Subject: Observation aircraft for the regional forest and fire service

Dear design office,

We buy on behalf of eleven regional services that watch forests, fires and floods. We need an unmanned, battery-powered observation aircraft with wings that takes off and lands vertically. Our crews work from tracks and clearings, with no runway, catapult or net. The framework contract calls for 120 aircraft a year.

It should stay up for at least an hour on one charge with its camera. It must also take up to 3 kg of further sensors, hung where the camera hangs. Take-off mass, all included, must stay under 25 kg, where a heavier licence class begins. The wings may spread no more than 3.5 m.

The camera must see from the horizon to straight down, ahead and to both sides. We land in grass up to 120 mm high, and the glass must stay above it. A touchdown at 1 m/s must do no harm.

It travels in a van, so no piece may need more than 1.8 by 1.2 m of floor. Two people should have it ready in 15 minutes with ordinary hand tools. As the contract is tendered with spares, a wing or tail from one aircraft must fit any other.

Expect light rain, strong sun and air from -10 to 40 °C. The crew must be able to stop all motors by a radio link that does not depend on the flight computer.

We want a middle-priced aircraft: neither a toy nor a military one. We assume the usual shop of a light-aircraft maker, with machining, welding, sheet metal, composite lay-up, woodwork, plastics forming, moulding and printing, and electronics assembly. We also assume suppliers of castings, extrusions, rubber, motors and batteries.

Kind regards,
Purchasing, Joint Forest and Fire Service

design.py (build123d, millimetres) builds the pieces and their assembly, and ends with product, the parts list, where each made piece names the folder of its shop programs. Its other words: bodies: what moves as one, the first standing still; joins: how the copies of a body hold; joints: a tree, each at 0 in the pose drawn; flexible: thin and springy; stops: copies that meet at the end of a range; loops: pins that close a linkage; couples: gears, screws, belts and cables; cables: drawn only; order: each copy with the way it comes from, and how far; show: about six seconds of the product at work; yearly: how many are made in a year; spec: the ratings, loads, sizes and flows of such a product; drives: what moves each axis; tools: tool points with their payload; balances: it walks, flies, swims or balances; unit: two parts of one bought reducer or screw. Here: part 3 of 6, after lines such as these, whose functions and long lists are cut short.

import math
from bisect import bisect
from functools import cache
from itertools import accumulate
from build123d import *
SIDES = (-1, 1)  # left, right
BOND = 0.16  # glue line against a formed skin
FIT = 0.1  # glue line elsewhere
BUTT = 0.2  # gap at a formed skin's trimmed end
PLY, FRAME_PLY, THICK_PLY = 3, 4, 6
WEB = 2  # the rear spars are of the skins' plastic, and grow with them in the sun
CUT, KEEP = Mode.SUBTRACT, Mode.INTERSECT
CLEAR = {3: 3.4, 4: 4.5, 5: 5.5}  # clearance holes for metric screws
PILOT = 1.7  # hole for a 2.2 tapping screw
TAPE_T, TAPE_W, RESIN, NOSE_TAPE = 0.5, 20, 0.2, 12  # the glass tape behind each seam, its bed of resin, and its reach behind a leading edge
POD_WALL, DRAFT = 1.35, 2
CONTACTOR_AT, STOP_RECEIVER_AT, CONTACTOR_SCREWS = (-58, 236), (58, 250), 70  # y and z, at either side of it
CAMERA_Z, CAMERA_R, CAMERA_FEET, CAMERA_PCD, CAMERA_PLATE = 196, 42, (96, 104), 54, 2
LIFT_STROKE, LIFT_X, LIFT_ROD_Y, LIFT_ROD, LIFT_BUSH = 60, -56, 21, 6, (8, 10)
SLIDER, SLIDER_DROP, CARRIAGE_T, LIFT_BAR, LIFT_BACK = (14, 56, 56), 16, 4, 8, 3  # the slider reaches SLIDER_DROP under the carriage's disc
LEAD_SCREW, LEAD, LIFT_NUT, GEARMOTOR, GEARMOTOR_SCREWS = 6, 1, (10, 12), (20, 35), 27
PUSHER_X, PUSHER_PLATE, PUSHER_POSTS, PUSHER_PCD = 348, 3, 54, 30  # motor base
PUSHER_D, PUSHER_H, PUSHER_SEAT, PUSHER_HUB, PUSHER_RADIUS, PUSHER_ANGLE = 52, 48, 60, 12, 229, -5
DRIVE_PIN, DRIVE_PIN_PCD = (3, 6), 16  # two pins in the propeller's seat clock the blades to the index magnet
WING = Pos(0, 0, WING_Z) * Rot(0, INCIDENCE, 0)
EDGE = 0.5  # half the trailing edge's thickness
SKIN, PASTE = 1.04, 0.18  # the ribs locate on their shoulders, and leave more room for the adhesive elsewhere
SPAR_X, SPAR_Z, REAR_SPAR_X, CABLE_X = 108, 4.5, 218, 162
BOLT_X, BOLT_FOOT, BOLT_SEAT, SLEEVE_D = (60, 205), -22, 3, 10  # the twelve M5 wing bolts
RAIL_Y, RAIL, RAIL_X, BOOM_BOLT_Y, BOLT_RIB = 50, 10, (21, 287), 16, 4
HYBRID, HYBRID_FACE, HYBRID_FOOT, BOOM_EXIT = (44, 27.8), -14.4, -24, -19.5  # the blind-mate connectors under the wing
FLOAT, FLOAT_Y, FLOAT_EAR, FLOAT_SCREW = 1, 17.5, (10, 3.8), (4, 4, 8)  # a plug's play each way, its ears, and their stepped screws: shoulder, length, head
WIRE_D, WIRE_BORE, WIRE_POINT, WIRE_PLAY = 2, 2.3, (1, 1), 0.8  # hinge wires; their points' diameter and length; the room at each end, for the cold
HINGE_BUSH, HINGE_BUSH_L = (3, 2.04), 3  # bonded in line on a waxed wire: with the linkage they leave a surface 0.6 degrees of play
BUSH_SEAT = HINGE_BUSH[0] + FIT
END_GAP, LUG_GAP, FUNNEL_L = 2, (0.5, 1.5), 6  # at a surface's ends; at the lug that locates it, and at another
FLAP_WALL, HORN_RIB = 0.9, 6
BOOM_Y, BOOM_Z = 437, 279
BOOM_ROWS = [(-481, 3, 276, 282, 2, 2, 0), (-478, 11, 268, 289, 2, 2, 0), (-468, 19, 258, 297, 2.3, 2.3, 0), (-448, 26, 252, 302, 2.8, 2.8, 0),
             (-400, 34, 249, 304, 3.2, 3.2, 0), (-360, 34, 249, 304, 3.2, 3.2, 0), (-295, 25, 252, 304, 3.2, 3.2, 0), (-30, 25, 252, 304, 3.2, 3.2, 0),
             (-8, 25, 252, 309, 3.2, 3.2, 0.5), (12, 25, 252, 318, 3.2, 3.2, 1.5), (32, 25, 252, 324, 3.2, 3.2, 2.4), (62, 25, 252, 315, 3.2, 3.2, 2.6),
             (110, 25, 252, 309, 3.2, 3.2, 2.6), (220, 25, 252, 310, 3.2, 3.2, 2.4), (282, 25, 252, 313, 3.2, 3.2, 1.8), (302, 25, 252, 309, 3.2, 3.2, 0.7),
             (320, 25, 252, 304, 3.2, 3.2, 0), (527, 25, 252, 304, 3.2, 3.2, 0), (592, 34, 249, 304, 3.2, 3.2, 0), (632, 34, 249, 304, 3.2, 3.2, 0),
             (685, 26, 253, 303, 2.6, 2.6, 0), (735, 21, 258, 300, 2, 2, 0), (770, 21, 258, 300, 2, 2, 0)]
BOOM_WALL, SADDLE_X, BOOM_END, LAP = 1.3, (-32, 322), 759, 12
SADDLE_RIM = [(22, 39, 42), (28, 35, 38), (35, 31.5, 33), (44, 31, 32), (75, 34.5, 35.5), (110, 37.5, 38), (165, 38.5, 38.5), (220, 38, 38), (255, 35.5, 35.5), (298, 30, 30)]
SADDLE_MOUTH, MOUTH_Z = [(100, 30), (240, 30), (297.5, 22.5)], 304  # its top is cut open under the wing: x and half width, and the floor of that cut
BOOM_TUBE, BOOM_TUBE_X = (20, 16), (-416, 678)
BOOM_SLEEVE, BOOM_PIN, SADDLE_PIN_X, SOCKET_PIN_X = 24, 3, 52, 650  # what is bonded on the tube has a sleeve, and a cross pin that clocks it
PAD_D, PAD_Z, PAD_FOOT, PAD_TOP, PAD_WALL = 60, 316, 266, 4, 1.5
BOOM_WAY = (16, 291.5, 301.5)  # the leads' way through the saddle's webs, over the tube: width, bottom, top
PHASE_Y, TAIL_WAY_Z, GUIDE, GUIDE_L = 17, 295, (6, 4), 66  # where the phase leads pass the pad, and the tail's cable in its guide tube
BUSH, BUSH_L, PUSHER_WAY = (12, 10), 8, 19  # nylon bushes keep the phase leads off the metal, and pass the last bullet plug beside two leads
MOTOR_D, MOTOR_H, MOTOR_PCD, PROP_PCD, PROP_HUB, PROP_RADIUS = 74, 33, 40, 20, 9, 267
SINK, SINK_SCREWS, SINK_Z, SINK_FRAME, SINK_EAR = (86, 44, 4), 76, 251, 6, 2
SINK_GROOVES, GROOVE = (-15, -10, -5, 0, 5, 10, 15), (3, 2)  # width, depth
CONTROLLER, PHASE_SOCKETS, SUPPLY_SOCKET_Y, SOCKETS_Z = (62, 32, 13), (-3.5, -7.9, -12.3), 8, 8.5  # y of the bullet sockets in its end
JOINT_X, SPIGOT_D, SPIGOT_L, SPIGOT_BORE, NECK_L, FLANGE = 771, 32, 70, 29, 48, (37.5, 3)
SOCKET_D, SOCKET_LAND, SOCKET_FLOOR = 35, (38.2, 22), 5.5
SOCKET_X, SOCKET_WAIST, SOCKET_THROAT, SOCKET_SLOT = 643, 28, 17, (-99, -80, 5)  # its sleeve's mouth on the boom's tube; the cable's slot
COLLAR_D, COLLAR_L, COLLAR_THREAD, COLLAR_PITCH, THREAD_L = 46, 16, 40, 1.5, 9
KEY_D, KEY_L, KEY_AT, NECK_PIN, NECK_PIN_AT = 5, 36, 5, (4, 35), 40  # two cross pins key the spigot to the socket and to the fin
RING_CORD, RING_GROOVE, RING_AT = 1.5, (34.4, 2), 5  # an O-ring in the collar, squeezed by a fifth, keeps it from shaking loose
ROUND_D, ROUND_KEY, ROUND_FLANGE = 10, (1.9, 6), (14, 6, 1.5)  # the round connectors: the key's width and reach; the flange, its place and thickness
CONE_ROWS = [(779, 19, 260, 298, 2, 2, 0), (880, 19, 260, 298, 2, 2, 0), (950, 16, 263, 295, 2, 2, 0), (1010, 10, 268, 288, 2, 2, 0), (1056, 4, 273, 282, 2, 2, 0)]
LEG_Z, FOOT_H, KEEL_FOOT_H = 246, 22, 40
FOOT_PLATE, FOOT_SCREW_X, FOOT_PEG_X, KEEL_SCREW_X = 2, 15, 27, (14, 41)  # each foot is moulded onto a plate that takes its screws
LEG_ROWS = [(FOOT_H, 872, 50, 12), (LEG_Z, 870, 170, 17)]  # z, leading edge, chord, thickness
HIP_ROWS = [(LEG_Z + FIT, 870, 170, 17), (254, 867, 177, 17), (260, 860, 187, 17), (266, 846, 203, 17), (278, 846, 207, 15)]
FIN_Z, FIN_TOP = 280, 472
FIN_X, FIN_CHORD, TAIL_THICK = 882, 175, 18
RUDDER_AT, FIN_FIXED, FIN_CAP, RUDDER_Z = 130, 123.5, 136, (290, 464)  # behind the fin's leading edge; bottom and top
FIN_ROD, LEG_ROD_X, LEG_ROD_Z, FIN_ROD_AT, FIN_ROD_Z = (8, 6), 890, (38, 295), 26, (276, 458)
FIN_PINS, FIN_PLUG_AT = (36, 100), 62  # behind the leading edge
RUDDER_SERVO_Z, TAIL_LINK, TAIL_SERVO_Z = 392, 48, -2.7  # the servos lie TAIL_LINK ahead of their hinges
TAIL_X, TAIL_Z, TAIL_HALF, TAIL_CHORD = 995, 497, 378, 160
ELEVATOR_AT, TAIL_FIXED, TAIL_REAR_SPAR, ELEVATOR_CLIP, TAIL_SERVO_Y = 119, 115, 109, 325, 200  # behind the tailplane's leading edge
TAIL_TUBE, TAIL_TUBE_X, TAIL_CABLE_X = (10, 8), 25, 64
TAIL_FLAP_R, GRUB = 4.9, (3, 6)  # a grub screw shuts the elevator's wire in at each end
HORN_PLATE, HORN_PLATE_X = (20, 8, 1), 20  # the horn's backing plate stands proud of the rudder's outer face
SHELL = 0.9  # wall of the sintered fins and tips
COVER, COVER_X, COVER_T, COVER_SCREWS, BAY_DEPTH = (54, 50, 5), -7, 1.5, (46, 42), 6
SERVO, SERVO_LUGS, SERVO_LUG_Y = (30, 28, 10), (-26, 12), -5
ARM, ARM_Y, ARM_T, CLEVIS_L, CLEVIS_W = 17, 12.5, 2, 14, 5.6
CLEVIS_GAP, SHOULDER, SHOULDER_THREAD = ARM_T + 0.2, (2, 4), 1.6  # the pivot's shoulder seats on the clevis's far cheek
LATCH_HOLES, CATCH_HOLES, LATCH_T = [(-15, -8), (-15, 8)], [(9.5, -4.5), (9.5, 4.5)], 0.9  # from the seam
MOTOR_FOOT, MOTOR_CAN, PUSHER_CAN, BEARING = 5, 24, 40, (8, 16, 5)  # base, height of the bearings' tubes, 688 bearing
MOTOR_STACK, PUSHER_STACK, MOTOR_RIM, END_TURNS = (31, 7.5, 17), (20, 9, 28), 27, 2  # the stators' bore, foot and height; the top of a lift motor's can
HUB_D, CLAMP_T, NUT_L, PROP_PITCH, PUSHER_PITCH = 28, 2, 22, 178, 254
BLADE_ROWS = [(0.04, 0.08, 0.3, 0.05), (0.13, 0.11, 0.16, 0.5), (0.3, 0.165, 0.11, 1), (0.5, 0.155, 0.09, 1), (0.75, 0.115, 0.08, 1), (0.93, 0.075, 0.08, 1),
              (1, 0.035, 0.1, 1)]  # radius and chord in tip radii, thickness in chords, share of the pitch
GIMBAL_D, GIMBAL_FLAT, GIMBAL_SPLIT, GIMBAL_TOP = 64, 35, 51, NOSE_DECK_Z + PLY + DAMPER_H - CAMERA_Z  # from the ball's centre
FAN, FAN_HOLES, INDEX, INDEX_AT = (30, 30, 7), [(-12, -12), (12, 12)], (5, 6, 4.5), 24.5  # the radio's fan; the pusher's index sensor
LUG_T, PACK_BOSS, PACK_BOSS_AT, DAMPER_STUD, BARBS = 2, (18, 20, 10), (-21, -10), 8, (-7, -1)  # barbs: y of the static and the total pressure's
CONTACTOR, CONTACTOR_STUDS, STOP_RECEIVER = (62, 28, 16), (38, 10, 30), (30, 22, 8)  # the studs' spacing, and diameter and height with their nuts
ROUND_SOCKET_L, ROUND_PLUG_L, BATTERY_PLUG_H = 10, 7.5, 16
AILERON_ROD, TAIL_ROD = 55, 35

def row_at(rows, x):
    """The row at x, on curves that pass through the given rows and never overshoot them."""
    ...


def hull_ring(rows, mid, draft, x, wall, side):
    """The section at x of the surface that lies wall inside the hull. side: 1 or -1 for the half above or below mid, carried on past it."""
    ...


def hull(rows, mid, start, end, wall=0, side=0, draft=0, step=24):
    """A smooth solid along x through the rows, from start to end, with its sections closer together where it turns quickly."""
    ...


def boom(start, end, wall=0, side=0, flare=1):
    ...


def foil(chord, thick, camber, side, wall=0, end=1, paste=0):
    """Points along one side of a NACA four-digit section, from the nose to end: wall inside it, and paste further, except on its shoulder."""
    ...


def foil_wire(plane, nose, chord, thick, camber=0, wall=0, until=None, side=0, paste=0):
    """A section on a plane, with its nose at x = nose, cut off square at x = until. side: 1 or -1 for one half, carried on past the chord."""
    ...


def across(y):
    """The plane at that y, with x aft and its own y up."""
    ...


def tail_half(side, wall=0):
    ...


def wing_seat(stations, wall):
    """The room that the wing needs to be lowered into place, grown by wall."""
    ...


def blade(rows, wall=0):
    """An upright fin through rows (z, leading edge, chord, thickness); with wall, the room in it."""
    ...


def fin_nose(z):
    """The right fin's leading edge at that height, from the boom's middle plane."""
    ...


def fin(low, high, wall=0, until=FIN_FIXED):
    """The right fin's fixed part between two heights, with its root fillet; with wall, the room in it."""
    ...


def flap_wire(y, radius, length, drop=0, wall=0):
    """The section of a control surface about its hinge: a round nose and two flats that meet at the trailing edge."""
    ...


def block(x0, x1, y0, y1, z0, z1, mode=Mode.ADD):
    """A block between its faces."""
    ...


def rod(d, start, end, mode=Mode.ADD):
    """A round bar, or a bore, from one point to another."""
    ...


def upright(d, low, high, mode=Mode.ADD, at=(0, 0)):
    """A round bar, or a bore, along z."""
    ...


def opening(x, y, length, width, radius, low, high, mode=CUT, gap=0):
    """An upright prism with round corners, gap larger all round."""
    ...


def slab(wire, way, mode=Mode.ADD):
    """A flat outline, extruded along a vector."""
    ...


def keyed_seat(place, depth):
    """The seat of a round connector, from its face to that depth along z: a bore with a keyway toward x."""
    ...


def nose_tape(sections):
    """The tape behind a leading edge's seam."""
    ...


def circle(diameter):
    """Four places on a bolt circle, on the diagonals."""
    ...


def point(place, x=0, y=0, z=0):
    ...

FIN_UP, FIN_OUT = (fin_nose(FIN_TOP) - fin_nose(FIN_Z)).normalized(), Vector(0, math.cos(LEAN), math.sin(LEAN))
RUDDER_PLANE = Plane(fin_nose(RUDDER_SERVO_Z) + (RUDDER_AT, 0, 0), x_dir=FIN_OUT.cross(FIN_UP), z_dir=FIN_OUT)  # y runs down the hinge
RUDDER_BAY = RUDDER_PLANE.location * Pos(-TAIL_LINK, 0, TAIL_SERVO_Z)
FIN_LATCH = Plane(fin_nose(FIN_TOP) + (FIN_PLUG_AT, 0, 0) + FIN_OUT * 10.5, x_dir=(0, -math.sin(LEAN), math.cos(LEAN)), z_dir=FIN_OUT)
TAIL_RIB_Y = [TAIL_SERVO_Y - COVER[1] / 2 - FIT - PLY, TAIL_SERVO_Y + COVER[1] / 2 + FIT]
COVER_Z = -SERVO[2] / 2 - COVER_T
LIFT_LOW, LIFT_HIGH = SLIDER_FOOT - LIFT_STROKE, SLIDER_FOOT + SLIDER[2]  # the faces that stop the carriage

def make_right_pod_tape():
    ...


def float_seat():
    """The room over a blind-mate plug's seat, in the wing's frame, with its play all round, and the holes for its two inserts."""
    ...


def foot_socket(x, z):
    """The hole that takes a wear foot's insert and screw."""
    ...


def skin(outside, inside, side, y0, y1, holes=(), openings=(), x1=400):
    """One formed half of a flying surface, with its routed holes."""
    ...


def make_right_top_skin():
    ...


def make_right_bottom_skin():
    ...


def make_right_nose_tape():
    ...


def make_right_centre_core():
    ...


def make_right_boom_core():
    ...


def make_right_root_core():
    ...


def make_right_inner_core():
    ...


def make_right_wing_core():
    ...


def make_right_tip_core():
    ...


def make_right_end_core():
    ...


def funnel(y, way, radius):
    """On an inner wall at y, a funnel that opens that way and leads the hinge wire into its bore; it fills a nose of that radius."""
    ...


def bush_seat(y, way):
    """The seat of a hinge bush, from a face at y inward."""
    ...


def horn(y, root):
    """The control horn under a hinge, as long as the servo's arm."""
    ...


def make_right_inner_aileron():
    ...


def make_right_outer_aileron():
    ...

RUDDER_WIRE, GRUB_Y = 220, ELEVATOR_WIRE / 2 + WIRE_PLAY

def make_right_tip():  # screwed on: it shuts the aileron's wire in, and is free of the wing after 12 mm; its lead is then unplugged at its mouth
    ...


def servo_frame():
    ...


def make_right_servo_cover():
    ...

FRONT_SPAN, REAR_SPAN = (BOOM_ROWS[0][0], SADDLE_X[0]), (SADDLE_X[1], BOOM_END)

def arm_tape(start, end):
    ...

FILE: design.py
@cache
def make_right_front_tape():
    return arm_tape(FRONT_SPAN[0] + 50, FRONT_SPAN[1] - LAP - 1)


@cache
def make_right_rear_tape():
    return arm_tape(REAR_SPAN[0] + LAP + 1, REAR_SPAN[1] - 30)


@cache
def make_right_saddle():
    ring = lambda x, wall: hull_ring(BOOM_ROWS, BOOM_Z, DRAFT, -100, wall, 0).moved(Pos(x + 100, 0, 0))
    inside = boom(*SADDLE_X, BOOM_WALL / 2, flare=0)
    with BuildPart() as saddle:
        add(boom(*SADDLE_X))
        add(boom(SADDLE_X[0] + 3, SADDLE_X[1] - 3, BOOM_WALL + 0.1, flare=0.55), mode=CUT)
        for x, way in zip(SADDLE_X, SIDES):  # spigots for the arms
            slab(ring(x, BOOM_WALL + BOND), (way * LAP, 0, 0))
            slab(ring(x - way * 4, BOOM_WALL + 1.4), (way * (LAP + 4), 0, 0), CUT)
        with BuildPart(mode=Mode.PRIVATE) as webs:  # they join the tube to the wing bolts and carry the plug
            for x in BOLT_X:
                block(x - 1.5, x + 1.5, -30, 30, -80, BOLT_FOOT - 1)
            for x in (CABLE_X - 18, CABLE_X + 18):
                block(x - 2, x + 2, -30, 30, HYBRID_FOOT - 7, HYBRID_FOOT)
            for s in SIDES:
                block(CABLE_X - 4, CABLE_X + 4, *sorted((s * (FLOAT_Y - 4), s * 30)), HYBRID_FOOT - 8.5, HYBRID_FOOT)
        add(WING * webs.part & inside)
        for x in BOLT_X:
            rod(BOOM_SLEEVE, (x - 14, 0, BOOM_Z), (x + 10, 0, BOOM_Z))
            for s in SIDES:
                rod(14, point(WING, x, s * BOOM_BOLT_Y, BOLT_FOOT - 14), point(WING, x, s * BOOM_BOLT_Y, BOLT_FOOT + 4))
                rod(SLEEVE_D + 0.3, point(WING, x, s * BOOM_BOLT_Y, BOLT_FOOT), point(WING, x, s * BOOM_BOLT_Y, 0), CUT)
                rod(6, point(WING, x, s * BOOM_BOLT_Y, BOLT_FOOT - 12), point(WING, x, s * BOOM_BOLT_Y, BOLT_FOOT), CUT)
        rod(BOOM_TUBE[0] + 2 * FIT, (SADDLE_X[0], 0, BOOM_Z), (SADDLE_X[1], 0, BOOM_Z), CUT)
        upright(BOOM_PIN + FIT, BOOM_Z - BOOM_SLEEVE / 2 - 1, BOOM_WAY[1], CUT, (SADDLE_PIN_X, 0))
        for x in BOLT_X:
            block(x - 8, x + 6, -BOOM_WAY[0] / 2, BOOM_WAY[0] / 2, *BOOM_WAY[1:], CUT)
        add(WING * float_seat(), mode=CUT)
        add(wing_seat((BOOM_Y - 90, BOOM_Y + 90), 0).moved(Pos(0, -BOOM_Y, 0)), mode=CUT)
        with BuildSketch(Plane.XY.offset(BOOM_Z)):
            for k, s in enumerate(SIDES):
                with BuildLine():
                    rim = Spline(*[(x, s * halves[k]) for x, *halves in SADDLE_RIM])
                    Polyline(rim @ 0, (SADDLE_X[0], s * 50), (SADDLE_X[1], s * 50), rim @ 1)
                make_face()
        extrude(amount=50, dir=(0, 0, 1), mode=CUT)
        with BuildSketch(Plane.XY.offset(MOUTH_Z)):
            Polygon(*[(x, -y) for x, y in SADDLE_MOUTH], *SADDLE_MOUTH[::-1], align=None)
        extrude(amount=10, mode=CUT)
    return saddle.part


PAD_CROSS_HOLES = [(BOOM_Z, BOOM_TUBE[0] + 0.25), (TAIL_WAY_Z, GUIDE[0] + FIT)]  # z, diameter
PAD_TOP_HOLES = [(x, y, CLEAR[4]) for x, y in circle(MOTOR_PCD)] + [(0, PHASE_Y, BUSH[0] + FIT), (0, 0, 12)]


@cache
def make_motor_pad():  # the hardpoint: a cup that is bonded over its core and slid onto the boom's tube
    with BuildPart() as pad:
        rod(PAD_D, (0, 0, PAD_FOOT), (0, 0, PAD_Z))
        chamfer(pad.edges().filter_by(GeomType.CIRCLE), 0.5)
        rod(PAD_D - 2 * PAD_WALL, (0, 0, PAD_FOOT), (0, 0, PAD_Z - PAD_TOP), CUT)
        for z, d in PAD_CROSS_HOLES:
            rod(d, (-PAD_D, 0, z), (PAD_D, 0, z), CUT)
        for x, y, d in PAD_TOP_HOLES:
            rod(d, (x, y, PAD_Z - PAD_TOP), (x, y, PAD_Z), CUT)
    return pad.part


@cache
def make_pad_core():  # fills the cup's mouth: a sleeve as long as the cup is wide, bonded and pinned to the tube
    d, top, screw = PAD_D - 2 * (PAD_WALL + FIT), BOOM_Z + BOOM_SLEEVE / 2 + 0.5, circle(MOTOR_PCD)[-1][0]
    with BuildPart() as core:
        upright(d, PAD_FOOT, top)
        with BuildPart(mode=CUT):  # room for the leads, and for the key that reaches the motor's screws
            upright(d - 3, PAD_FOOT, top)
            block(-screw - 4.5, screw + 4.5, -PAD_D, PAD_D, PAD_FOOT, top, KEEP)
            rod(BOOM_SLEEVE, (-PAD_D, 0, BOOM_Z), (PAD_D, 0, BOOM_Z), CUT)
        with Locations(*[(x, math.copysign(screw - 1, y), BOOM_Z) for x, y in circle(MOTOR_PCD)]):
            Box(9, 11, 2 * BOOM_SLEEVE, mode=CUT)
        rod(BOOM_TUBE[0] + 2 * FIT, (-PAD_D, 0, BOOM_Z), (PAD_D, 0, BOOM_Z), CUT)
        upright(BOOM_PIN + FIT, PAD_FOOT, top, CUT)
    return core.part

@cache
def make_sink_frame():
    with BuildPart() as frame:
        opening(0, 0, *SINK[:2], 6, 0, SINK_FRAME, Mode.ADD)
        opening(0, 0, CONTROLLER[0] + 4, 38, 3, 0, SINK_FRAME)
        with GridLocations(SINK_SCREWS, 0, 2, 1):
            Hole(2)
    return frame.part


SINK_FINS = 66  # length of the finned part


@cache
def make_heat_sink():  # its back is z = 0, its fins point to +z
    with BuildPart() as sink:
        opening(0, 0, *SINK[:2], 6, 0, SINK[2], Mode.ADD)
        with BuildSketch(Plane.XY.offset(SINK_EAR)):
            with GridLocations(SINK_FINS + 20, 0, 2, 1):
                Rectangle(20, SINK[1])
            with Locations(*[(0, y) for y in SINK_GROOVES]):
                Rectangle(SINK[0], GROOVE[0])
        extrude(amount=GROOVE[1], mode=CUT)
        with GridLocations(SINK_SCREWS, 0, 2, 1):
            Hole(CLEAR[3] / 2)
    return sink.part


SOCKET_L = SPIGOT_L + 1 + SOCKET_FLOOR
SOCKET_RELIEF = (37, 3)  # diameter, width
SOCKET_MOUTH, SOCKET_STOP = SOCKET_X - JOINT_X, BOOM_TUBE_X[1] - JOINT_X  # the boom's tube goes in from the one to the other
SOCKET_NECK = [(BOOM_SLEEVE / 2, SOCKET_MOUTH), (BOOM_SLEEVE / 2, SOCKET_MOUTH + 14), (SOCKET_WAIST / 2, SOCKET_MOUTH + 28), (SOCKET_WAIST / 2, -SOCKET_L - 4.5), (SOCKET_D / 2, -SOCKET_L - 1)]
KEY_SLOT = (KEY_D + 0.05, KEY_AT + KEY_D / 2 + 0.5)  # width, depth


@cache
def make_tail_socket():  # one piece from the boom's tube to the joint; z runs aft from the joint's face; bore 32 H8, thread M40 x 1.5
    land, bore = THREAD_L + SOCKET_RELIEF[1], BOOM_TUBE[0] / 2 + FIT
    with BuildPart() as socket:
        with BuildSketch(Plane.XZ):
            Polygon((0, -SOCKET_L), (SOCKET_THROAT / 2, -SOCKET_L), (SOCKET_THROAT / 2, SOCKET_STOP), (bore, SOCKET_STOP), (bore, SOCKET_MOUTH + 0.5), (bore + 0.5, SOCKET_MOUTH),
                    *SOCKET_NECK, (SOCKET_D / 2, -land - SOCKET_LAND[1]),
                    (SOCKET_LAND[0] / 2, -land - SOCKET_LAND[1]), (SOCKET_LAND[0] / 2, -land), (SOCKET_RELIEF[0] / 2, -land), (SOCKET_RELIEF[0] / 2, -THREAD_L),
                    (COLLAR_THREAD / 2, -THREAD_L), (COLLAR_THREAD / 2, -1), (COLLAR_THREAD / 2 - 1, 0), (SPIGOT_D / 2 + 0.5, 0), (SPIGOT_D / 2, -0.5),
                    (SPIGOT_D / 2, SOCKET_FLOOR - SOCKET_L), (0, SOCKET_FLOOR - SOCKET_L), align=None)
        revolve(axis=Axis.Z)
        keyed_seat(Pos(0, 0, -SOCKET_L), SOCKET_FLOOR)
        block(-COLLAR_D, COLLAR_D, -KEY_SLOT[0] / 2, KEY_SLOT[0] / 2, -KEY_SLOT[1], 0, CUT)
        start, end, width = SOCKET_SLOT
        with BuildSketch(Plane.YZ):  # the tail's cable comes in here
            with Locations((0, (start + end) / 2)):
                SlotOverall(end - start, width, 90)
        extrude(amount=SOCKET_D, mode=CUT)
        rod(BOOM_PIN + FIT, (-SOCKET_D, 0, SOCKET_PIN_X - JOINT_X), (SOCKET_D, 0, SOCKET_PIN_X - JOINT_X), CUT)
    return socket.part


SPIGOT_FIT = 0.04  # f7
SPIGOT_PINS = [(KEY_D - 0.02, -KEY_AT), (NECK_PIN[0] - 0.02, NECK_PIN_AT)]  # reamed through both walls: diameter, z


@cache
def make_tail_spigot():
    with BuildPart() as spigot:
        r = (SPIGOT_D - SPIGOT_FIT) / 2
        with BuildSketch(Plane.XZ):
            Polygon((0, -SPIGOT_L), (r - 1, -SPIGOT_L), (r, 1 - SPIGOT_L), (r, 0), (FLANGE[0] / 2, 0), (FLANGE[0] / 2, FLANGE[1]), (SPIGOT_D / 2, FLANGE[1]),
                    (SPIGOT_D / 2, NECK_L - 0.5), (SPIGOT_D / 2 - 0.5, NECK_L), (SPIGOT_BORE / 2, NECK_L), (SPIGOT_BORE / 2, SOCKET_FLOOR - SPIGOT_L),
                    (0, SOCKET_FLOOR - SPIGOT_L), align=None)
        revolve(axis=Axis.Z)
        keyed_seat(Pos(0, 0, -SPIGOT_L), SOCKET_FLOOR)
        for d, z in SPIGOT_PINS:
            rod(d, (-SPIGOT_D, 0, z), (SPIGOT_D, 0, z), CUT)
    return spigot.part


COLLAR_RELIEF, COLLAR_BORE = 40.6, 32.5


@cache
def make_tail_collar():  # knurled; draws the spigot's flange against the socket
    start, end = 1 - THREAD_L, COLLAR_L + 1 - THREAD_L - 1
    with BuildPart() as collar:
        with BuildSketch(Plane.XZ):
            Polygon((COLLAR_THREAD / 2, start), (COLLAR_D / 2 - 1, start), (COLLAR_D / 2, start + 1), (COLLAR_D / 2, end - 1), (COLLAR_D / 2 - 1, end), (COLLAR_BORE / 2, end),
                    (COLLAR_BORE / 2, FLANGE[1]), (COLLAR_RELIEF / 2, FLANGE[1]), (COLLAR_RELIEF / 2, -1), (COLLAR_THREAD / 2, -1), align=None)
        revolve(axis=Axis.Z)
        rod(RING_GROOVE[0], (0, 0, RING_AT - RING_GROOVE[1] / 2), (0, 0, RING_AT + RING_GROOVE[1] / 2), CUT)
    return collar.part


# ---------------------------------------------------------------- tail
@cache
def make_leg():
    rows = lambda *zs: [(z, *row_at(LEG_ROWS, z)) for z in zs]
    with BuildPart() as leg:
        add(blade(LEG_ROWS))
        for low, high in ((LEG_ROD_Z[0] + 12, 139), (141, LEG_Z - 3)):
            add(blade(rows(low, high), SHELL), mode=CUT)
        rod(FIN_ROD[0] + 2 * FIT, (LEG_ROD_X, 0, LEG_ROD_Z[0]), (LEG_ROD_X, 0, LEG_Z), CUT)
        rod(7, (LEG_ROD_X + 30, 0, 130), (LEG_ROD_X + 30, 0, 150), CUT)
        rod(6.2, (LEG_ROD_X + 80, 0, LEG_Z - 8), (LEG_ROD_X + 80, 0, LEG_Z), CUT)
        foot_socket(LEG_ROWS[0][1] + FOOT_SCREW_X, FOOT_H)
        upright(4.2, FOOT_H, FOOT_H + 5, CUT, (LEG_ROWS[0][1] + FOOT_PEG_X, 0))
    return leg.part


def fin_point(behind, z):
    return fin_nose(z) + (behind, 0, 0)


RUDDER_WIRE_TOP = fin_point(RUDDER_AT, FIN_TOP - 0.6)  # the tailplane shuts it in
FIN_BUSHES, RUDDER_BUSHES = (2.5, 214), (9.6, 205.4)  # their upper ends, down the wire from its top


def down_hinge(distance):
    return RUDDER_WIRE_TOP - FIN_UP * distance


@cache
def make_right_fin():
    with BuildPart() as tail:
        add(hull(CONE_ROWS, BOOM_Z, CONE_ROWS[0][0], CONE_ROWS[-1][0]))
        add(blade(HIP_ROWS))
        add(fin(FIN_Z + 1, FIN_TOP))
        block(fin_point(FIN_FIXED - 8, FIN_TOP).X, fin_point(FIN_CAP, FIN_TOP).X, fin_nose(FIN_TOP).Y - 3.6, fin_nose(FIN_TOP).Y + 3.6, RUDDER_Z[1] + 1.5, FIN_TOP)
        with BuildPart(mode=CUT):  # the hollow, less the webs and bosses that stay in it
            rod(SPIGOT_D, (JOINT_X + NECK_L, 0, BOOM_Z), (LEG_ROD_X + 16, 0, BOOM_Z))  # the cone keeps a wall of 3 as far as the spars
            add(hull(CONE_ROWS, BOOM_Z, LEG_ROD_X + 15, 1000, SHELL + 0.2))
            add(fin(FIN_Z + 4, FIN_TOP - 3, SHELL, FIN_FIXED - 1.5))
            add(blade([(z, *HIP_ROWS[0][1:]) for z in (LEG_Z + 2, 270)], SHELL + 0.2))
            block(LEG_ROD_X - 6, LEG_ROD_X + 34, -5.5, 5.5, LEG_Z, LEG_ROD_Z[1] + 3, CUT)
            rod(FIN_ROD[0] + 3, fin_point(FIN_ROD_AT, FIN_ROD_Z[1] - 14), fin_point(FIN_ROD_AT, FIN_TOP + 5), CUT)
            for behind, d in (*((at, 8) for at in FIN_PINS), (FIN_PLUG_AT + 0.5, 14)):
                rod(d, fin_point(behind, FIN_TOP) - (0, 0, 14), fin_point(behind, FIN_TOP), CUT)
        with BuildPart(mode=Mode.PRIVATE) as bay:
            opening(COVER_X, 0, *COVER, COVER_Z - 4, COVER_Z + COVER_T + BAY_DEPTH, Mode.ADD, -1.5)
            opening(COVER_X, 0, *COVER, COVER_Z - 4, COVER_Z + COVER_T, Mode.ADD, 0.2)
        add(RUDDER_BAY * bay.part, mode=CUT)
        with BuildPart(mode=Mode.PRIVATE) as rim:
            opening(COVER_X, 0, *COVER, COVER_Z + 0.6, COVER_Z + COVER_T + 2.5, Mode.ADD, 1.2)
            opening(COVER_X, 0, *COVER, COVER_Z, COVER_Z + COVER_T, gap=0.2)
            opening(COVER_X, 0, *COVER, COVER_Z, 5, gap=-1)
            add(servo_frame())
        add(RUDDER_BAY * rim.part)
        with BuildPart(mode=Mode.PRIVATE) as pad:
            opening(-15, 0, 26, 24, 3, -5, 0, Mode.ADD)
            for x, y in LATCH_HOLES:
                rod(5, (x, y, -7), (x, y, 0))
        add(FIN_LATCH.location * pad.part)
        for x, y in LATCH_HOLES:
            rod(PILOT, point(FIN_LATCH.location, x, y, -7), point(FIN_LATCH.location, x, y), CUT)
        rod(SPIGOT_D + 2 * FIT, (CONE_ROWS[0][0], 0, BOOM_Z), (JOINT_X + NECK_L + 1, 0, BOOM_Z), CUT)
        half, reach = NECK_PIN[0] / 2 + FIT / 2, NECK_PIN[1] / 2 + FIT  # the grooves for the spigot's pin
        block(CONE_ROWS[0][0], JOINT_X + NECK_PIN_AT + half, -half, half, BOOM_Z - reach, BOOM_Z + reach, CUT)
        rod(FIN_ROD[0] + 2 * FIT, (LEG_ROD_X, 0, LEG_Z), (LEG_ROD_X, 0, LEG_ROD_Z[1] + 0.5), CUT)
        rod(FIN_ROD[0] + 2 * FIT, fin_point(FIN_ROD_AT, FIN_ROD_Z[0]), fin_point(FIN_ROD_AT, FIN_TOP + 5), CUT)
        rod(6, (LEG_ROD_X + 80, 0, LEG_Z - 5), (LEG_ROD_X + 80, 0, LEG_Z + 2))
        rod(WIRE_BORE, down_hinge(-4), down_hinge(RUDDER_WIRE), CUT)
        for at in FIN_BUSHES:
            rod(BUSH_SEAT, down_hinge(at - 6), down_hinge(at + HINGE_BUSH_L), CUT)
        for behind in FIN_PINS:
            rod(4.2, fin_point(behind, FIN_TOP) - (0, 0, 11), fin_point(behind, FIN_TOP), CUT)
        keyed_seat(Pos(fin_point(FIN_PLUG_AT, FIN_TOP)), -ROUND_SOCKET_L)
        rod(7, fin_point(FIN_PLUG_AT, FIN_TOP) - (0, 0, 15), fin_point(FIN_PLUG_AT, FIN_TOP), CUT)
    return tail.part


@cache
def make_right_rudder():
    length = (FIN_CHORD - RUDDER_AT) * RUDDER_PLANE.x_dir.X
    prism = lambda wall: RUDDER_PLANE.location * Solid.extrude(Face(flap_wire(-130, TAIL_FLAP_R, length, 0, wall)), Vector(0, 290, 0))
    between = lambda low, high: Solid.make_box(300, 200, high - low, Plane((950, -100, low)))
    with BuildPart(mode=Mode.PRIVATE) as lever:
        horn(ARM_Y, 3)
        slab(flap_wire(ARM_Y - HORN_RIB / 2, TAIL_FLAP_R, length, 0, FLAP_WALL / 2), (0, HORN_RIB, 0))  # the rib under it
        for y in (ARM_Y - HORN_RIB / 2, (RUDDER_SERVO_Z - RUDDER_Z[0] - 5) / FIN_UP.Z):  # the wire comes from above
            funnel(y, -1, TAIL_FLAP_R)
    with BuildPart(mode=Mode.PRIVATE) as plate:
        opening(HORN_PLATE_X, 0, *HORN_PLATE[:2], 2, TAIL_FLAP_R - FLAP_WALL / 2, TAIL_FLAP_R + HORN_PLATE[2], Mode.ADD)
    flank = Rot(0, math.degrees(math.asin((TAIL_FLAP_R - EDGE) / length)), 0)
    with BuildPart() as rudder:
        add(prism(0) & between(*RUDDER_Z))
        add(prism(FLAP_WALL) & between(RUDDER_Z[0] + 5, RUDDER_Z[1] - 5), mode=CUT)
        add(RUDDER_PLANE.location * lever.part)
        add(RUDDER_PLANE.location * flank * plate.part)
        rod(WIRE_BORE, point(RUDDER_PLANE.location, y=-130), point(RUDDER_PLANE.location, y=160), CUT)
        top, foot = RUDDER_BUSHES
        for start, end in ((top - 3, top + HINGE_BUSH_L), (foot, foot + HINGE_BUSH_L + 3)):
            rod(BUSH_SEAT, down_hinge(start), down_hinge(end), CUT)
        rod(4.2, point(RUDDER_PLANE.location, 7, 0), point(RUDDER_PLANE.location, 7, 160), CUT)  # lets the powder out
    return rudder.part


ELBOW_ROWS = [(22, 404.5, 481, 992, 170, 133), (45, 398.5, 489, 994, 165, 129), (68, 389, 495, TAIL_X, 161, 127)]  # tilt, y, z, leading edge, chord, cut off at


@cache
def make_right_elbow():
    top = fin_nose(FIN_TOP) + (0, BOOM_Y, 0)
    rows = [(0, top.Y, FIN_TOP, top.X, FIN_CHORD, FIN_CAP), *ELBOW_ROWS, (90, TAIL_HALF, TAIL_Z, TAIL_X, TAIL_CHORD, ELEVATOR_AT + 7)]
    plane = lambda tilt, y, z: Plane((0, y, z), x_dir=(1, 0, 0), z_dir=(0, -math.sin(math.radians(tilt)), math.cos(math.radians(tilt))))
    wire = lambda tilt, y, z, nose, chord, until, wall=0: foil_wire(plane(tilt, y, z), nose, chord, TAIL_THICK, 0, wall, nose + until)
    room = lambda *at: plane(*at).location * Wire.make_polygon([(TAIL_X + x, y) for x, y in ((33, 6), (66, 6), (104, 3.4), (104, -3.4), (66, -6), (33, -6))])
    latch = Pos(0, BOOM_Y, 0) * FIN_LATCH.location
    with BuildPart() as elbow:
        add(Solid.make_loft([wire(*row) for row in rows]))
        slab(wire(*rows[-1][:5], TAIL_REAR_SPAR - 0.5, SKIN + BOND), (0, -LAP, 0))
        add(Solid.make_loft([room(*row[:3]) for row in (*rows[1:], (90, TAIL_HALF - LAP - 1, TAIL_Z))], True), mode=CUT)
        with BuildPart(mode=Mode.PRIVATE) as pad:
            opening(8, 0, 12, 18, 3, -7, 0, Mode.ADD)
        add(latch * pad.part)
        rod(ROUND_D + 3, top + (FIN_PLUG_AT, 0, 2), top + (FIN_PLUG_AT, 0, ROUND_PLUG_L + 1.5))  # a boss in the hollow backs the plug's seat
        for x, y in CATCH_HOLES:
            rod(PILOT, point(latch, x, y, -5.8), point(latch, x, y), CUT)
        rod(TAIL_TUBE[0] + 2 * FIT, (TAIL_X + TAIL_TUBE_X, 300, TAIL_Z), (TAIL_X + TAIL_TUBE_X, TAIL_HALF + 0.5, TAIL_Z), CUT)
        rod(BUSH_SEAT, (TAIL_X + ELEVATOR_AT, 300, TAIL_Z), (TAIL_X + ELEVATOR_AT, TAIL_HALF + HINGE_BUSH_L, TAIL_Z), CUT)
        for d, y in ((WIRE_BORE, 300), (GRUB[0] - 0.5, GRUB_Y)):  # the elevator's wire is drawn out through here
            rod(d, (TAIL_X + ELEVATOR_AT, y, TAIL_Z), (TAIL_X + ELEVATOR_AT, BOOM_Y, TAIL_Z), CUT)
        with BuildSketch(across(GRUB_Y + GRUB[1])):  # the grub screw's recess is open at the top
            with Locations((TAIL_X + ELEVATOR_AT, TAIL_Z + TAIL_THICK / 2)):
                SlotCenterToCenter(TAIL_THICK, GRUB[0] + 0.2, 90)
        extrude(amount=-TAIL_THICK, mode=CUT)
        for behind in FIN_PINS:
            rod(4.1, top + (behind, 0, 0), top + (behind, 0, 6), CUT)
        keyed_seat(Pos(top + (FIN_PLUG_AT, 0, 0)), ROUND_PLUG_L)
        rod(6, top + (FIN_PLUG_AT, 0, 6), top + (FIN_PLUG_AT, -5, 15), CUT)
    return elbow.part


TAIL_OPENINGS = [(ELEVATOR_AT - TAIL_LINK + COVER_X, s * TAIL_SERVO_Y, COVER[0] + 0.4, COVER[1] + 0.4, COVER[2]) for s in SIDES]


def make_tail_top_skin():
    return skin(tail_half(1), tail_half(1, SKIN), 1, BUTT - TAIL_HALF, TAIL_HALF - BUTT, x1=TAIL_FIXED)


def make_tail_bottom_skin():
    return skin(tail_half(-1), tail_half(-1, SKIN), -1, BUTT - TAIL_HALF, TAIL_HALF - BUTT, openings=TAIL_OPENINGS, x1=TAIL_FIXED)


def make_tail_nose_tape():
    return nose_tape([(s * (TAIL_HALF - LAP - 1), 0, TAIL_CHORD, TAIL_THICK, 0) for s in SIDES])


TAIL_TAB = 6.5
TAIL_RIB_FACES = [-PLY / 2, *(at for y in TAIL_RIB_Y for at in (-y - PLY, y))]  # their left faces: the middle one, then left and right in turn


@cache
def make_tail_rib():  # its lug carries the elevator's wire
    with BuildPart() as web:
        slab(foil_wire(across(0), 0, TAIL_CHORD, TAIL_THICK, 0, SKIN + BOND, TAIL_REAR_SPAR), (0, PLY, 0))
        block(0, NOSE_TAPE + 0.3, 0, PLY, -TAIL_THICK, TAIL_THICK, CUT)
        with BuildSketch(Plane.XZ):
            with Locations((TAIL_REAR_SPAR, 0)):
                Rectangle(ELEVATOR_AT - TAIL_REAR_SPAR, TAIL_TAB, align=(Align.MIN, Align.CENTER))
            with Locations((ELEVATOR_AT, 0)):
                Circle(TAIL_TAB / 2)
                Circle(BUSH_SEAT / 2, mode=CUT)
        extrude(amount=-PLY)
        for x, d in ((TAIL_TUBE_X, TAIL_TUBE[0] + 2 * FIT), (TAIL_CABLE_X, 8)):
            rod(d, (x, 0, 0), (x, PLY, 0), CUT)
    return web.part


def make_tail_rear_spar():
    half = foil(TAIL_CHORD, TAIL_THICK, 0, 1, SKIN + BOND, (TAIL_REAR_SPAR + WEB) / TAIL_CHORD)[-1][1]
    with BuildPart() as web:
        with BuildSketch(Plane.YZ.offset(TAIL_REAR_SPAR)):
            Rectangle(2 * TAIL_HALF - 1, 2 * half)
            with Locations(*[(y + PLY / 2, 0) for y in TAIL_RIB_FACES]):
                Rectangle(PLY + 2 * FIT, TAIL_TAB + 2 * FIT, mode=CUT)
        extrude(amount=WEB)
    return web.part


ELEVATOR_SEATS = [(PLY / 2 + END_GAP, 1), (TAIL_RIB_Y[0] + PLY + LUG_GAP[0], 1), (TAIL_RIB_Y[1] - LUG_GAP[1], -1), (TAIL_HALF - END_GAP, -1)]  # as the aileron's


@cache
def make_right_elevator():  # about its hinge; the lug beside its horn locates it, and it is free to grow either way from there
    length, start, end = TAIL_CHORD - ELEVATOR_AT, ELEVATOR_SEATS[0][0], ELEVATOR_SEATS[-1][0]
    knuckles = [(TAIL_RIB_Y[0] - 5, TAIL_SERVO_Y - ARM_Y + HORN_RIB / 2), (TAIL_RIB_Y[1] - 6, TAIL_RIB_Y[1] + PLY + 6)]  # round the lugs; the first runs on under the horn
    with BuildPart() as flap:
        slab(flap_wire(start, TAIL_FLAP_R, length), (0, end - start, 0))
        with BuildPart(mode=CUT):
            slab(flap_wire(start + 5, TAIL_FLAP_R, length, 0, FLAP_WALL), (0, end - start - 10, 0))
            slab(Wire.make_polygon([(length, ELEVATOR_CLIP - 3, -10), (60, end, -10), (6, end - 1, -10)]), (0, 0, 20), CUT)
        slab(Wire.make_polygon([(length, ELEVATOR_CLIP, -10), (60, end + 1, -10), (8, end, -10)]), (0, 0, 20), CUT)  # the clipped corner
        horn(TAIL_SERVO_Y - ARM_Y, 3)
        for y0, y1 in knuckles:
            slab(flap_wire(y0, TAIL_FLAP_R, length, 0, FLAP_WALL / 2), (0, y1 - y0, 0))
        for y, way in zip((start + 5, *knuckles[0], *knuckles[1], end - 5), (1, -1) * 3):
            funnel(y, way, TAIL_FLAP_R)
        for y, gap in zip(TAIL_RIB_Y, LUG_GAP):
            block(-6, TAIL_TAB / 2 + 1, y - gap, y + PLY + gap, -6, 6, CUT)
        rod(WIRE_BORE, (0, 0, 0), (0, end, 0), CUT)
        for seat in ELEVATOR_SEATS:
            bush_seat(*seat)
        rod(4.2, (8, 0, 0), (8, TAIL_RIB_Y[1] + 12, 0), CUT)  # lets the powder out
    return flap.part


# ---------------------------------------------------------------- left-hand pieces
def make_left_top_skin():
    return mirror(make_right_top_skin(), Plane.XZ)


def make_left_bottom_skin():
    return mirror(make_right_bottom_skin(), Plane.XZ)


def make_left_nose_tape():
    return mirror(make_right_nose_tape(), Plane.XZ)


def make_left_centre_core():
    return mirror(make_right_centre_core(), Plane.XZ)


def make_left_boom_core():
    return mirror(make_right_boom_core(), Plane.XZ)


def make_left_root_core():
    return mirror(make_right_root_core(), Plane.XZ)


def make_left_inner_core():
    return mirror(make_right_inner_core(), Plane.XZ)


def make_left_wing_core():
    return mirror(make_right_wing_core(), Plane.XZ)


def make_left_tip_core():
    return mirror(make_right_tip_core(), Plane.XZ)


def make_left_end_core():
    return mirror(make_right_end_core(), Plane.XZ)


def make_left_inner_aileron():
    return mirror(make_right_inner_aileron(), Plane.XZ)


def make_left_outer_aileron():
    return mirror(make_right_outer_aileron(), Plane.XZ)


def make_left_tip():
    return mirror(make_right_tip(), Plane.XZ)


@cache
def make_left_servo_cover():
    return mirror(make_right_servo_cover(), Plane.XZ)


def make_left_saddle():
    return mirror(make_right_saddle(), Plane.XZ)


def make_left_pod_tape():
    return mirror(make_right_pod_tape(), Plane.XZ)


def make_left_front_tape():
    return mirror(make_right_front_tape(), Plane.XZ)


def make_left_rear_tape():
    return mirror(make_right_rear_tape(), Plane.XZ)


def make_left_fin():
    return mirror(make_right_fin(), Plane.XZ)


def make_left_rudder():
    return mirror(make_right_rudder(), Plane.XZ)


def make_left_elbow():
    return mirror(make_right_elbow(), Plane.XZ)


def make_left_elevator():
    return mirror(make_right_elevator(), Plane.XZ)


# ---------------------------------------------------------------- bought: drives
def motor_base(bell, can, stack, pcd, leads):
    with BuildPart() as base:
        upright(bell - 10, 0, MOTOR_FOOT)
        chamfer(base.edges().group_by(Axis.Z)[0], 1)
        upright(BEARING[1] + 4, 0, can)
        if stack[0] > BEARING[1] + 4:  # spokes carry a wide stator
            with BuildSketch(Plane.XY.offset(MOTOR_FOOT)):
                with PolarLocations(0, 3):
                    Rectangle(stack[0], 2.5)
                Circle(stack[0] / 2, mode=KEEP)
            extrude(amount=can - MOTOR_FOOT)
        Hole(BEARING[1] / 2 - 1.5)
        for z in (0, can - BEARING[2]):
            upright(BEARING[1], z, z + BEARING[2], CUT)
        with Locations(*circle(pcd)):
            Hole(2)
        upright(BUSH[1], 0, MOTOR_FOOT, CUT, (0, leads))  # the phase leads leave through this window, into their bush
    return base.part


@cache
def motor_stator(bell, stack, teeth):
    r, (bore, foot, height) = bell / 2 - 4, stack
    with BuildPart() as stator:
        with BuildSketch(Plane.XY.offset(foot)):
            Circle(r)
            Circle(r - 1.2, mode=CUT)
            with PolarLocations(r, teeth, 180 / teeth):
                Rectangle(4, 1.8, mode=CUT)
            Circle(0.58 * r)
            with PolarLocations(0.77 * r, teeth):
                Rectangle(0.42 * r, 2.6)
            Circle(bore / 2, mode=CUT)
        extrude(amount=height)
    return stator.part


def motor_winding(bell, stack, teeth):
    r, (_, foot, height) = bell / 2 - 4, stack
    with BuildPart() as coils:
        upright(2 * r - 3, foot - END_TURNS, foot + height + END_TURNS)
        Hole(0.6 * r)
        with BuildSketch(Plane.XY.offset(foot - 1)):
            with PolarLocations(0.8 * r, teeth, 180 / teeth):
                Rectangle(0.5 * r, 0.8)
        extrude(amount=height + 2 * END_TURNS, mode=CUT)
        add(motor_stator(bell, stack, teeth), mode=CUT)
    return coils.part


def motor_bell(bell, can, rim, top, nose):
    """The magnet can on its shaft, with cooling windows; nose carries the profile on from the top to the axis."""
    r, shaft = bell / 2, BEARING[0] / 2 - 0.02
    with BuildPart() as rotor:
        with BuildSketch(Plane.XZ):
            Polygon((0, -1.2), (5, -1.2), (5, -0.1), (shaft, -0.1), (shaft, can + 0.1), (5, can + 0.1), (5, can + 1.5), (0.4 * r, can + 1.5), (0.5 * r, rim + 0.5),
                    (r - 3.6, rim + 0.5), (r - 3.6, MOTOR_FOOT + 0.5), (r, MOTOR_FOOT + 0.5), (r, rim), (r - 3, rim + 3), (HUB_D / 2, top), *nose, align=None)
        revolve(axis=Axis.Z)
        with PolarLocations((r - 4 + HUB_D / 2) / 2, 6, 30):
            Hole((r - 6 - HUB_D / 2) / 2 - 0.5)
    return rotor.part


@cache
def make_lift_motor_base():
    return motor_base(MOTOR_D, MOTOR_CAN, MOTOR_STACK, MOTOR_PCD, PHASE_Y)


def make_lift_motor_stator():
    return motor_stator(MOTOR_D, MOTOR_STACK, 24)


@cache
def make_lift_motor_winding():
    return motor_winding(MOTOR_D, MOTOR_STACK, 24)


@cache
def make_lift_motor_bell():
    with BuildPart() as bell:
        add(motor_bell(MOTOR_D, MOTOR_CAN, MOTOR_RIM, MOTOR_H - 2, [(HUB_D / 2, MOTOR_H), (2, MOTOR_H), (2, MOTOR_H + 5), (1.5, MOTOR_H + 5.5), (0, MOTOR_H + 5.5)]))
        for s in SIDES:
            upright(3, MOTOR_H - 6.5, MOTOR_H, CUT, (s * PROP_PCD / 2, 0))
    return bell.part


def make_pusher_motor_base():
    return motor_base(PUSHER_D, PUSHER_CAN, PUSHER_STACK, PUSHER_PCD, -PUSHER_WAY)


def make_pusher_motor_stator():
    return motor_stator(PUSHER_D, PUSHER_STACK, 12)


def make_pusher_motor_winding():
    return motor_winding(PUSHER_D, PUSHER_STACK, 12)


def make_pusher_motor_bell():  # M8 shaft; its two drive pins stand in line with the index magnet
    end = PUSHER_SEAT + 2 * PUSHER_HUB
    with BuildPart() as bell:
        add(motor_bell(PUSHER_D, PUSHER_CAN, PUSHER_CAN, PUSHER_H,
                       [(9, PUSHER_H + 2), (9, PUSHER_SEAT - 3), (12, PUSHER_SEAT - 2), (12, PUSHER_SEAT), (4, PUSHER_SEAT), (4, end), (0, end)]))
        for s in SIDES:
            add(Pos(s * DRIVE_PIN_PCD / 2, 0, PUSHER_SEAT - 1) * make_dowel(DRIVE_PIN[0], DRIVE_PIN[1] + 1))
    return bell.part


@cache
def make_motor_bearing():  # 688-ZZ
    with BuildPart() as ring:
        upright(BEARING[1], 0, BEARING[2])
        Hole(BEARING[0] / 2)
        for z in (0, BEARING[2] - 0.3):
            with BuildSketch(Plane.XY.offset(z)):
                Circle(6.9)
                Circle(5.3, mode=CUT)
            extrude(amount=0.3, mode=CUT)
    return ring.part


def propeller(radius, pitch, hub, bore, width=1):
    """Two blades that lift toward +z when they turn anticlockwise."""
    def section(at, chord, thick, share):
        r, c = at * radius, chord * radius * width
        angle = share * math.atan(pitch / (2 * math.pi * r))
        plane = Plane((r, 0, hub / 2), x_dir=(0, -math.cos(angle), -math.sin(angle)), z_dir=(-1, 0, 0))
        return foil_wire(plane, -0.42 * c, c, thick * c, 0.03 * c * share, until=0.56 * c)
    one = Solid.make_loft([section(*row) for row in BLADE_ROWS])
    with BuildPart() as prop:
        upright(HUB_D, 0, hub)
        with PolarLocations(0, 2):
            add(one)
        Hole(bore / 2)
    return prop.part


@cache
def make_anticlockwise_propeller():
    with BuildPart() as prop:
        add(propeller(PROP_RADIUS, PROP_PITCH, PROP_HUB, 4.05))
        with GridLocations(PROP_PCD, 0, 2, 1):
            Hole(1.6)
    return prop.part


@cache
def make_clockwise_propeller():
    return mirror(make_anticlockwise_propeller(), Plane.XZ)


def make_pusher_propeller():  # the drive pins' holes lie along its blades, so it fits only as the controller parks it
    with BuildPart() as prop:
        add(mirror(propeller(PUSHER_RADIUS, PUSHER_PITCH, PUSHER_HUB, 8.05, 0.8), Plane.XZ, mode=Mode.PRIVATE))
        with GridLocations(DRIVE_PIN_PCD, 0, 2, 1):
            Hole(DRIVE_PIN[0] / 2 + 0.05)
    return prop.part


@cache
def make_propeller_clamp():
    with BuildPart() as clamp:
        upright(HUB_D - 1, 0, CLAMP_T)
        with GridLocations(PROP_PCD, 0, 2, 1):
            Hole(1.6)
    return clamp.part


def make_spinner_nut():
    with BuildPart() as nut:
        with BuildSketch(Plane.XZ):
            with BuildLine():
                flank = ThreePointArc((12, 0), (9, 12), (1, NUT_L))
                Polyline(flank @ 1, (0, NUT_L), (0, PUSHER_HUB + 2), (4, PUSHER_HUB + 2), (4, 0), flank @ 0)
            make_face()
        revolve(axis=Axis.Z)
        rod(2.5, (-12, 0, NUT_L - 5), (12, 0, NUT_L - 5), CUT)  # for a tommy bar
    return nut.part


def case(size, radius=3, low=0):
    """A unit's housing, standing on z = low."""
    opening(0, 0, *size[:2], radius, low, low + size[2], Mode.ADD)

@cache
def make_motor_controller():  # its plugs lie sunk in its ends: supply and throttle at one, the phases and the index at the other
    end = CONTROLLER[0] / 2
    with BuildPart() as controller:
        case(CONTROLLER, 1.5)
        chamfer(controller.edges().group_by(Axis.Z)[-1], 1)
        with Locations((-end, SUPPLY_SOCKET_Y, SOCKETS_Z - 0.5)):
            Box(8, 11, 7, mode=CUT)
        with Locations((end, SUPPLY_SOCKET_Y, SOCKETS_Z)):
            Box(8, 7, 4, mode=CUT)
        for y in PHASE_SOCKETS:
            rod(4, (end - 8, y, SOCKETS_Z), (end, y, SOCKETS_Z), CUT)
    return controller.part


def make_drive_contactor():  # two M6 studs, and a keyed socket for the stop receiver's lead
    apart, d, height = CONTACTOR_STUDS
    with BuildPart() as unit:
        case(CONTACTOR)
        chamfer(unit.edges().group_by(Axis.Z)[-1], 1)
        case((CONTACTOR_SCREWS + 8, 12, LUG_T))
        with GridLocations(CONTACTOR_SCREWS, 0, 2, 1):
            Hole(1.6)
        for s in SIDES:
            upright(d, 0, height, at=(s * apart / 2, 0))
        with Locations((0, 0, CONTACTOR[2])):
            Box(5, 8, 8, mode=CUT)
    return unit.part


def make_stop_receiver():  # keyed sockets for its supply, the contactor and the safety button
    with BuildPart() as unit:
        case(STOP_RECEIVER)
        with Locations((0, 0, STOP_RECEIVER[2])):
            with GridLocations(10, 0, 3, 1):
                Box(5, 8, 8, mode=CUT)
    return unit.part


def make_index_sensor():  # under the rim of the pusher's bell
    with BuildPart() as sensor:
        case(INDEX, 1)
    return sensor.part


def make_lift_gearmotor():  # stands on its flange
    with BuildPart() as motor:
        upright(GEARMOTOR[0], 0, GEARMOTOR[1])
        chamfer(motor.edges().group_by(Axis.Z)[-1], 1)
        case((12, GEARMOTOR_SCREWS + 6, LUG_T))
        upright(4.06, 0, 10, CUT)
        with GridLocations(0, GEARMOTOR_SCREWS, 1, 2):
            Hole(1.2)
    return motor.part


def make_lead_screw():  # the gearmotor's output, Tr6 x 1: it locks itself
    with BuildPart() as screw:
        upright(LEAD_SCREW, LIFT_LOW - LIFT_HIGH - LIFT_BAR - 4, -0.1)
        upright(4, -0.1, 9.9)
    return screw.part


def make_lead_nut():
    with BuildPart() as nut:
        Box(LIFT_NUT[0], *LIFT_NUT)
        Hole(LEAD_SCREW / 2 + 0.03)
    return nut.part


LIFT_ROD_L = LIFT_HIGH - LIFT_LOW + 2 * LIFT_BAR - 2


@cache
def make_guide_rod():
    return make_dowel(LIFT_ROD, LIFT_ROD_L)


def make_guide_bush():
    return tube((LIFT_BUSH[0], LIFT_ROD + 0.06), LIFT_BUSH[1])


@cache
def make_servo_case():
    with BuildPart() as servo:
        block(-22, SERVO[0] - 22, -19, SERVO[1] - 19, -SERVO[2] / 2, SERVO[2] / 2)
        fillet(servo.edges().filter_by(Axis.Y), 1.5)
        opening(sum(SERVO_LUGS) / 2, SERVO_LUG_Y, SERVO_LUGS[1] - SERVO_LUGS[0] + 6, 7, 3, -0.75, 0.75, Mode.ADD)
        for x in SERVO_LUGS:
            upright(2.4, -1, 1, CUT, (x, SERVO_LUG_Y))
        rod(5.06, (0, 2, 0), (0, ARM_Y, 0), CUT)
        for y in (-19, SERVO[1] - 23):  # a keyed socket at each side, for a left or a right bay
            block(-17, -9, y, y + 4, -3.5, 3.5, CUT)
    return servo.part


@cache
def make_servo_output():  # the splined shaft with its arm
    with BuildPart() as output:
        with BuildSketch(across(ARM_Y - ARM_T / 2)):
            Polygon((-3.5, 0), (-2.5, -ARM), (2.5, -ARM), (3.5, 0), align=None)
            Circle(3.5)
            with Locations((0, -ARM)):
                Circle(2.5)
                Circle(1.03, mode=CUT)
        extrude(amount=-ARM_T)
        rod(5, (0, 2.05, 0), (0, ARM_Y, 0))
        rod(7, (0, SERVO[1] - 18.9, 0), (0, ARM_Y, 0))
    return output.part


@cache
def make_clevis():
    with BuildPart() as fork:
        with BuildSketch(Plane.XZ):
            with Locations((2.5, 0)):
                SlotCenterToCenter(5, 5)
        extrude(amount=CLEVIS_W / 2, both=True)
        rod(4.6, (5, 0, 0), (CLEVIS_L, 0, 0))
        block(-3, 5, -CLEVIS_GAP / 2, CLEVIS_GAP / 2, -3, 3, CUT)
        rod(2.5, (5.5, 0, 0), (CLEVIS_L, 0, 0), CUT)
        rod(SHOULDER_THREAD, (0, -CLEVIS_W, 0), (0, 0, 0), CUT)
        rod(SHOULDER[0] + 0.04, (0, 0, 0), (0, CLEVIS_W, 0), CUT)
    return fork.part


CLEVIS_SCREW_L = SHOULDER[1] + (CLEVIS_W - CLEVIS_GAP) / 2


@cache
def make_clevis_screw():
    with BuildPart() as screw:
        upright(3.8, 0, 2)
        chamfer(screw.edges().group_by(Axis.Z)[-1], 0.2)
        upright(SHOULDER[0], -SHOULDER[1], 0)
        upright(SHOULDER_THREAD, -CLEVIS_SCREW_L, 0)
        hexagon(1.5, 0.9, 2, CUT)
    return screw.part


def threaded_rod(length):
    with BuildPart() as bar:
        upright(2.5, -length, 0)
    return bar.part


def make_aileron_pushrod():
    return threaded_rod(AILERON_ROD)


def make_tail_pushrod():
    return threaded_rod(TAIL_ROD)


def make_gimbal_base():  # pan motor, encoder and slip ring
    with BuildPart() as base:
        upright(GIMBAL_D, GIMBAL_SPLIT, GIMBAL_TOP)
        chamfer(base.edges().group_by(Axis.Z)[0], 1)
        upright(20.1, GIMBAL_SPLIT, GIMBAL_SPLIT + 9, CUT)
        for at in circle(CAMERA_PCD):
            upright(3, GIMBAL_TOP - 6, GIMBAL_TOP, CUT, at)
    return base.part


def make_gimbal_yoke():  # its arms hold the tilt motor and encoder
    top = GIMBAL_SPLIT - 0.2
    with BuildPart() as yoke:
        with BuildSketch(Plane.YZ) as front:
            Polygon((-GIMBAL_FLAT - 7, -14), (GIMBAL_FLAT + 7, -14), (GIMBAL_FLAT + 7, top), (-GIMBAL_FLAT - 7, top), align=None)
            fillet(front.vertices().group_by(Axis.Y)[-1], 12)
        extrude(amount=14, both=True)
        fillet(yoke.edges().filter_by(Axis.Y).group_by(Axis.Z)[0], 13)
        block(-15, 15, -GIMBAL_FLAT - 0.2, GIMBAL_FLAT + 0.2, -15, CAMERA_R + 1, CUT)
        upright(GIMBAL_D, CAMERA_R + 1, top)
        upright(20, top, GIMBAL_SPLIT + 8.9)
        rod(12.1, (0, -GIMBAL_FLAT - 5, 0), (0, GIMBAL_FLAT + 5, 0), CUT)
    return yoke.part


def make_camera_ball():
    with BuildPart() as ball:
        Sphere(CAMERA_R, rotation=(90, 0, 0))
        block(-CAMERA_R, CAMERA_R, -GIMBAL_FLAT, GIMBAL_FLAT, -CAMERA_R, CAMERA_R, KEEP)
        rod(12, (0, -GIMBAL_FLAT - 4.9, 0), (0, GIMBAL_FLAT + 4.9, 0))
        upright(34, -CAMERA_R, 6 - CAMERA_R, CUT)
        for d, y in ((16, -7), (12, 9)):  # day and thermal lenses
            upright(d, 6 - CAMERA_R, 10 - CAMERA_R, CUT, (0, y))
    return ball.part


def make_camera_window():
    with BuildPart() as glass:
        upright(34, 4.5 - CAMERA_R, 6 - CAMERA_R)
    return glass.part
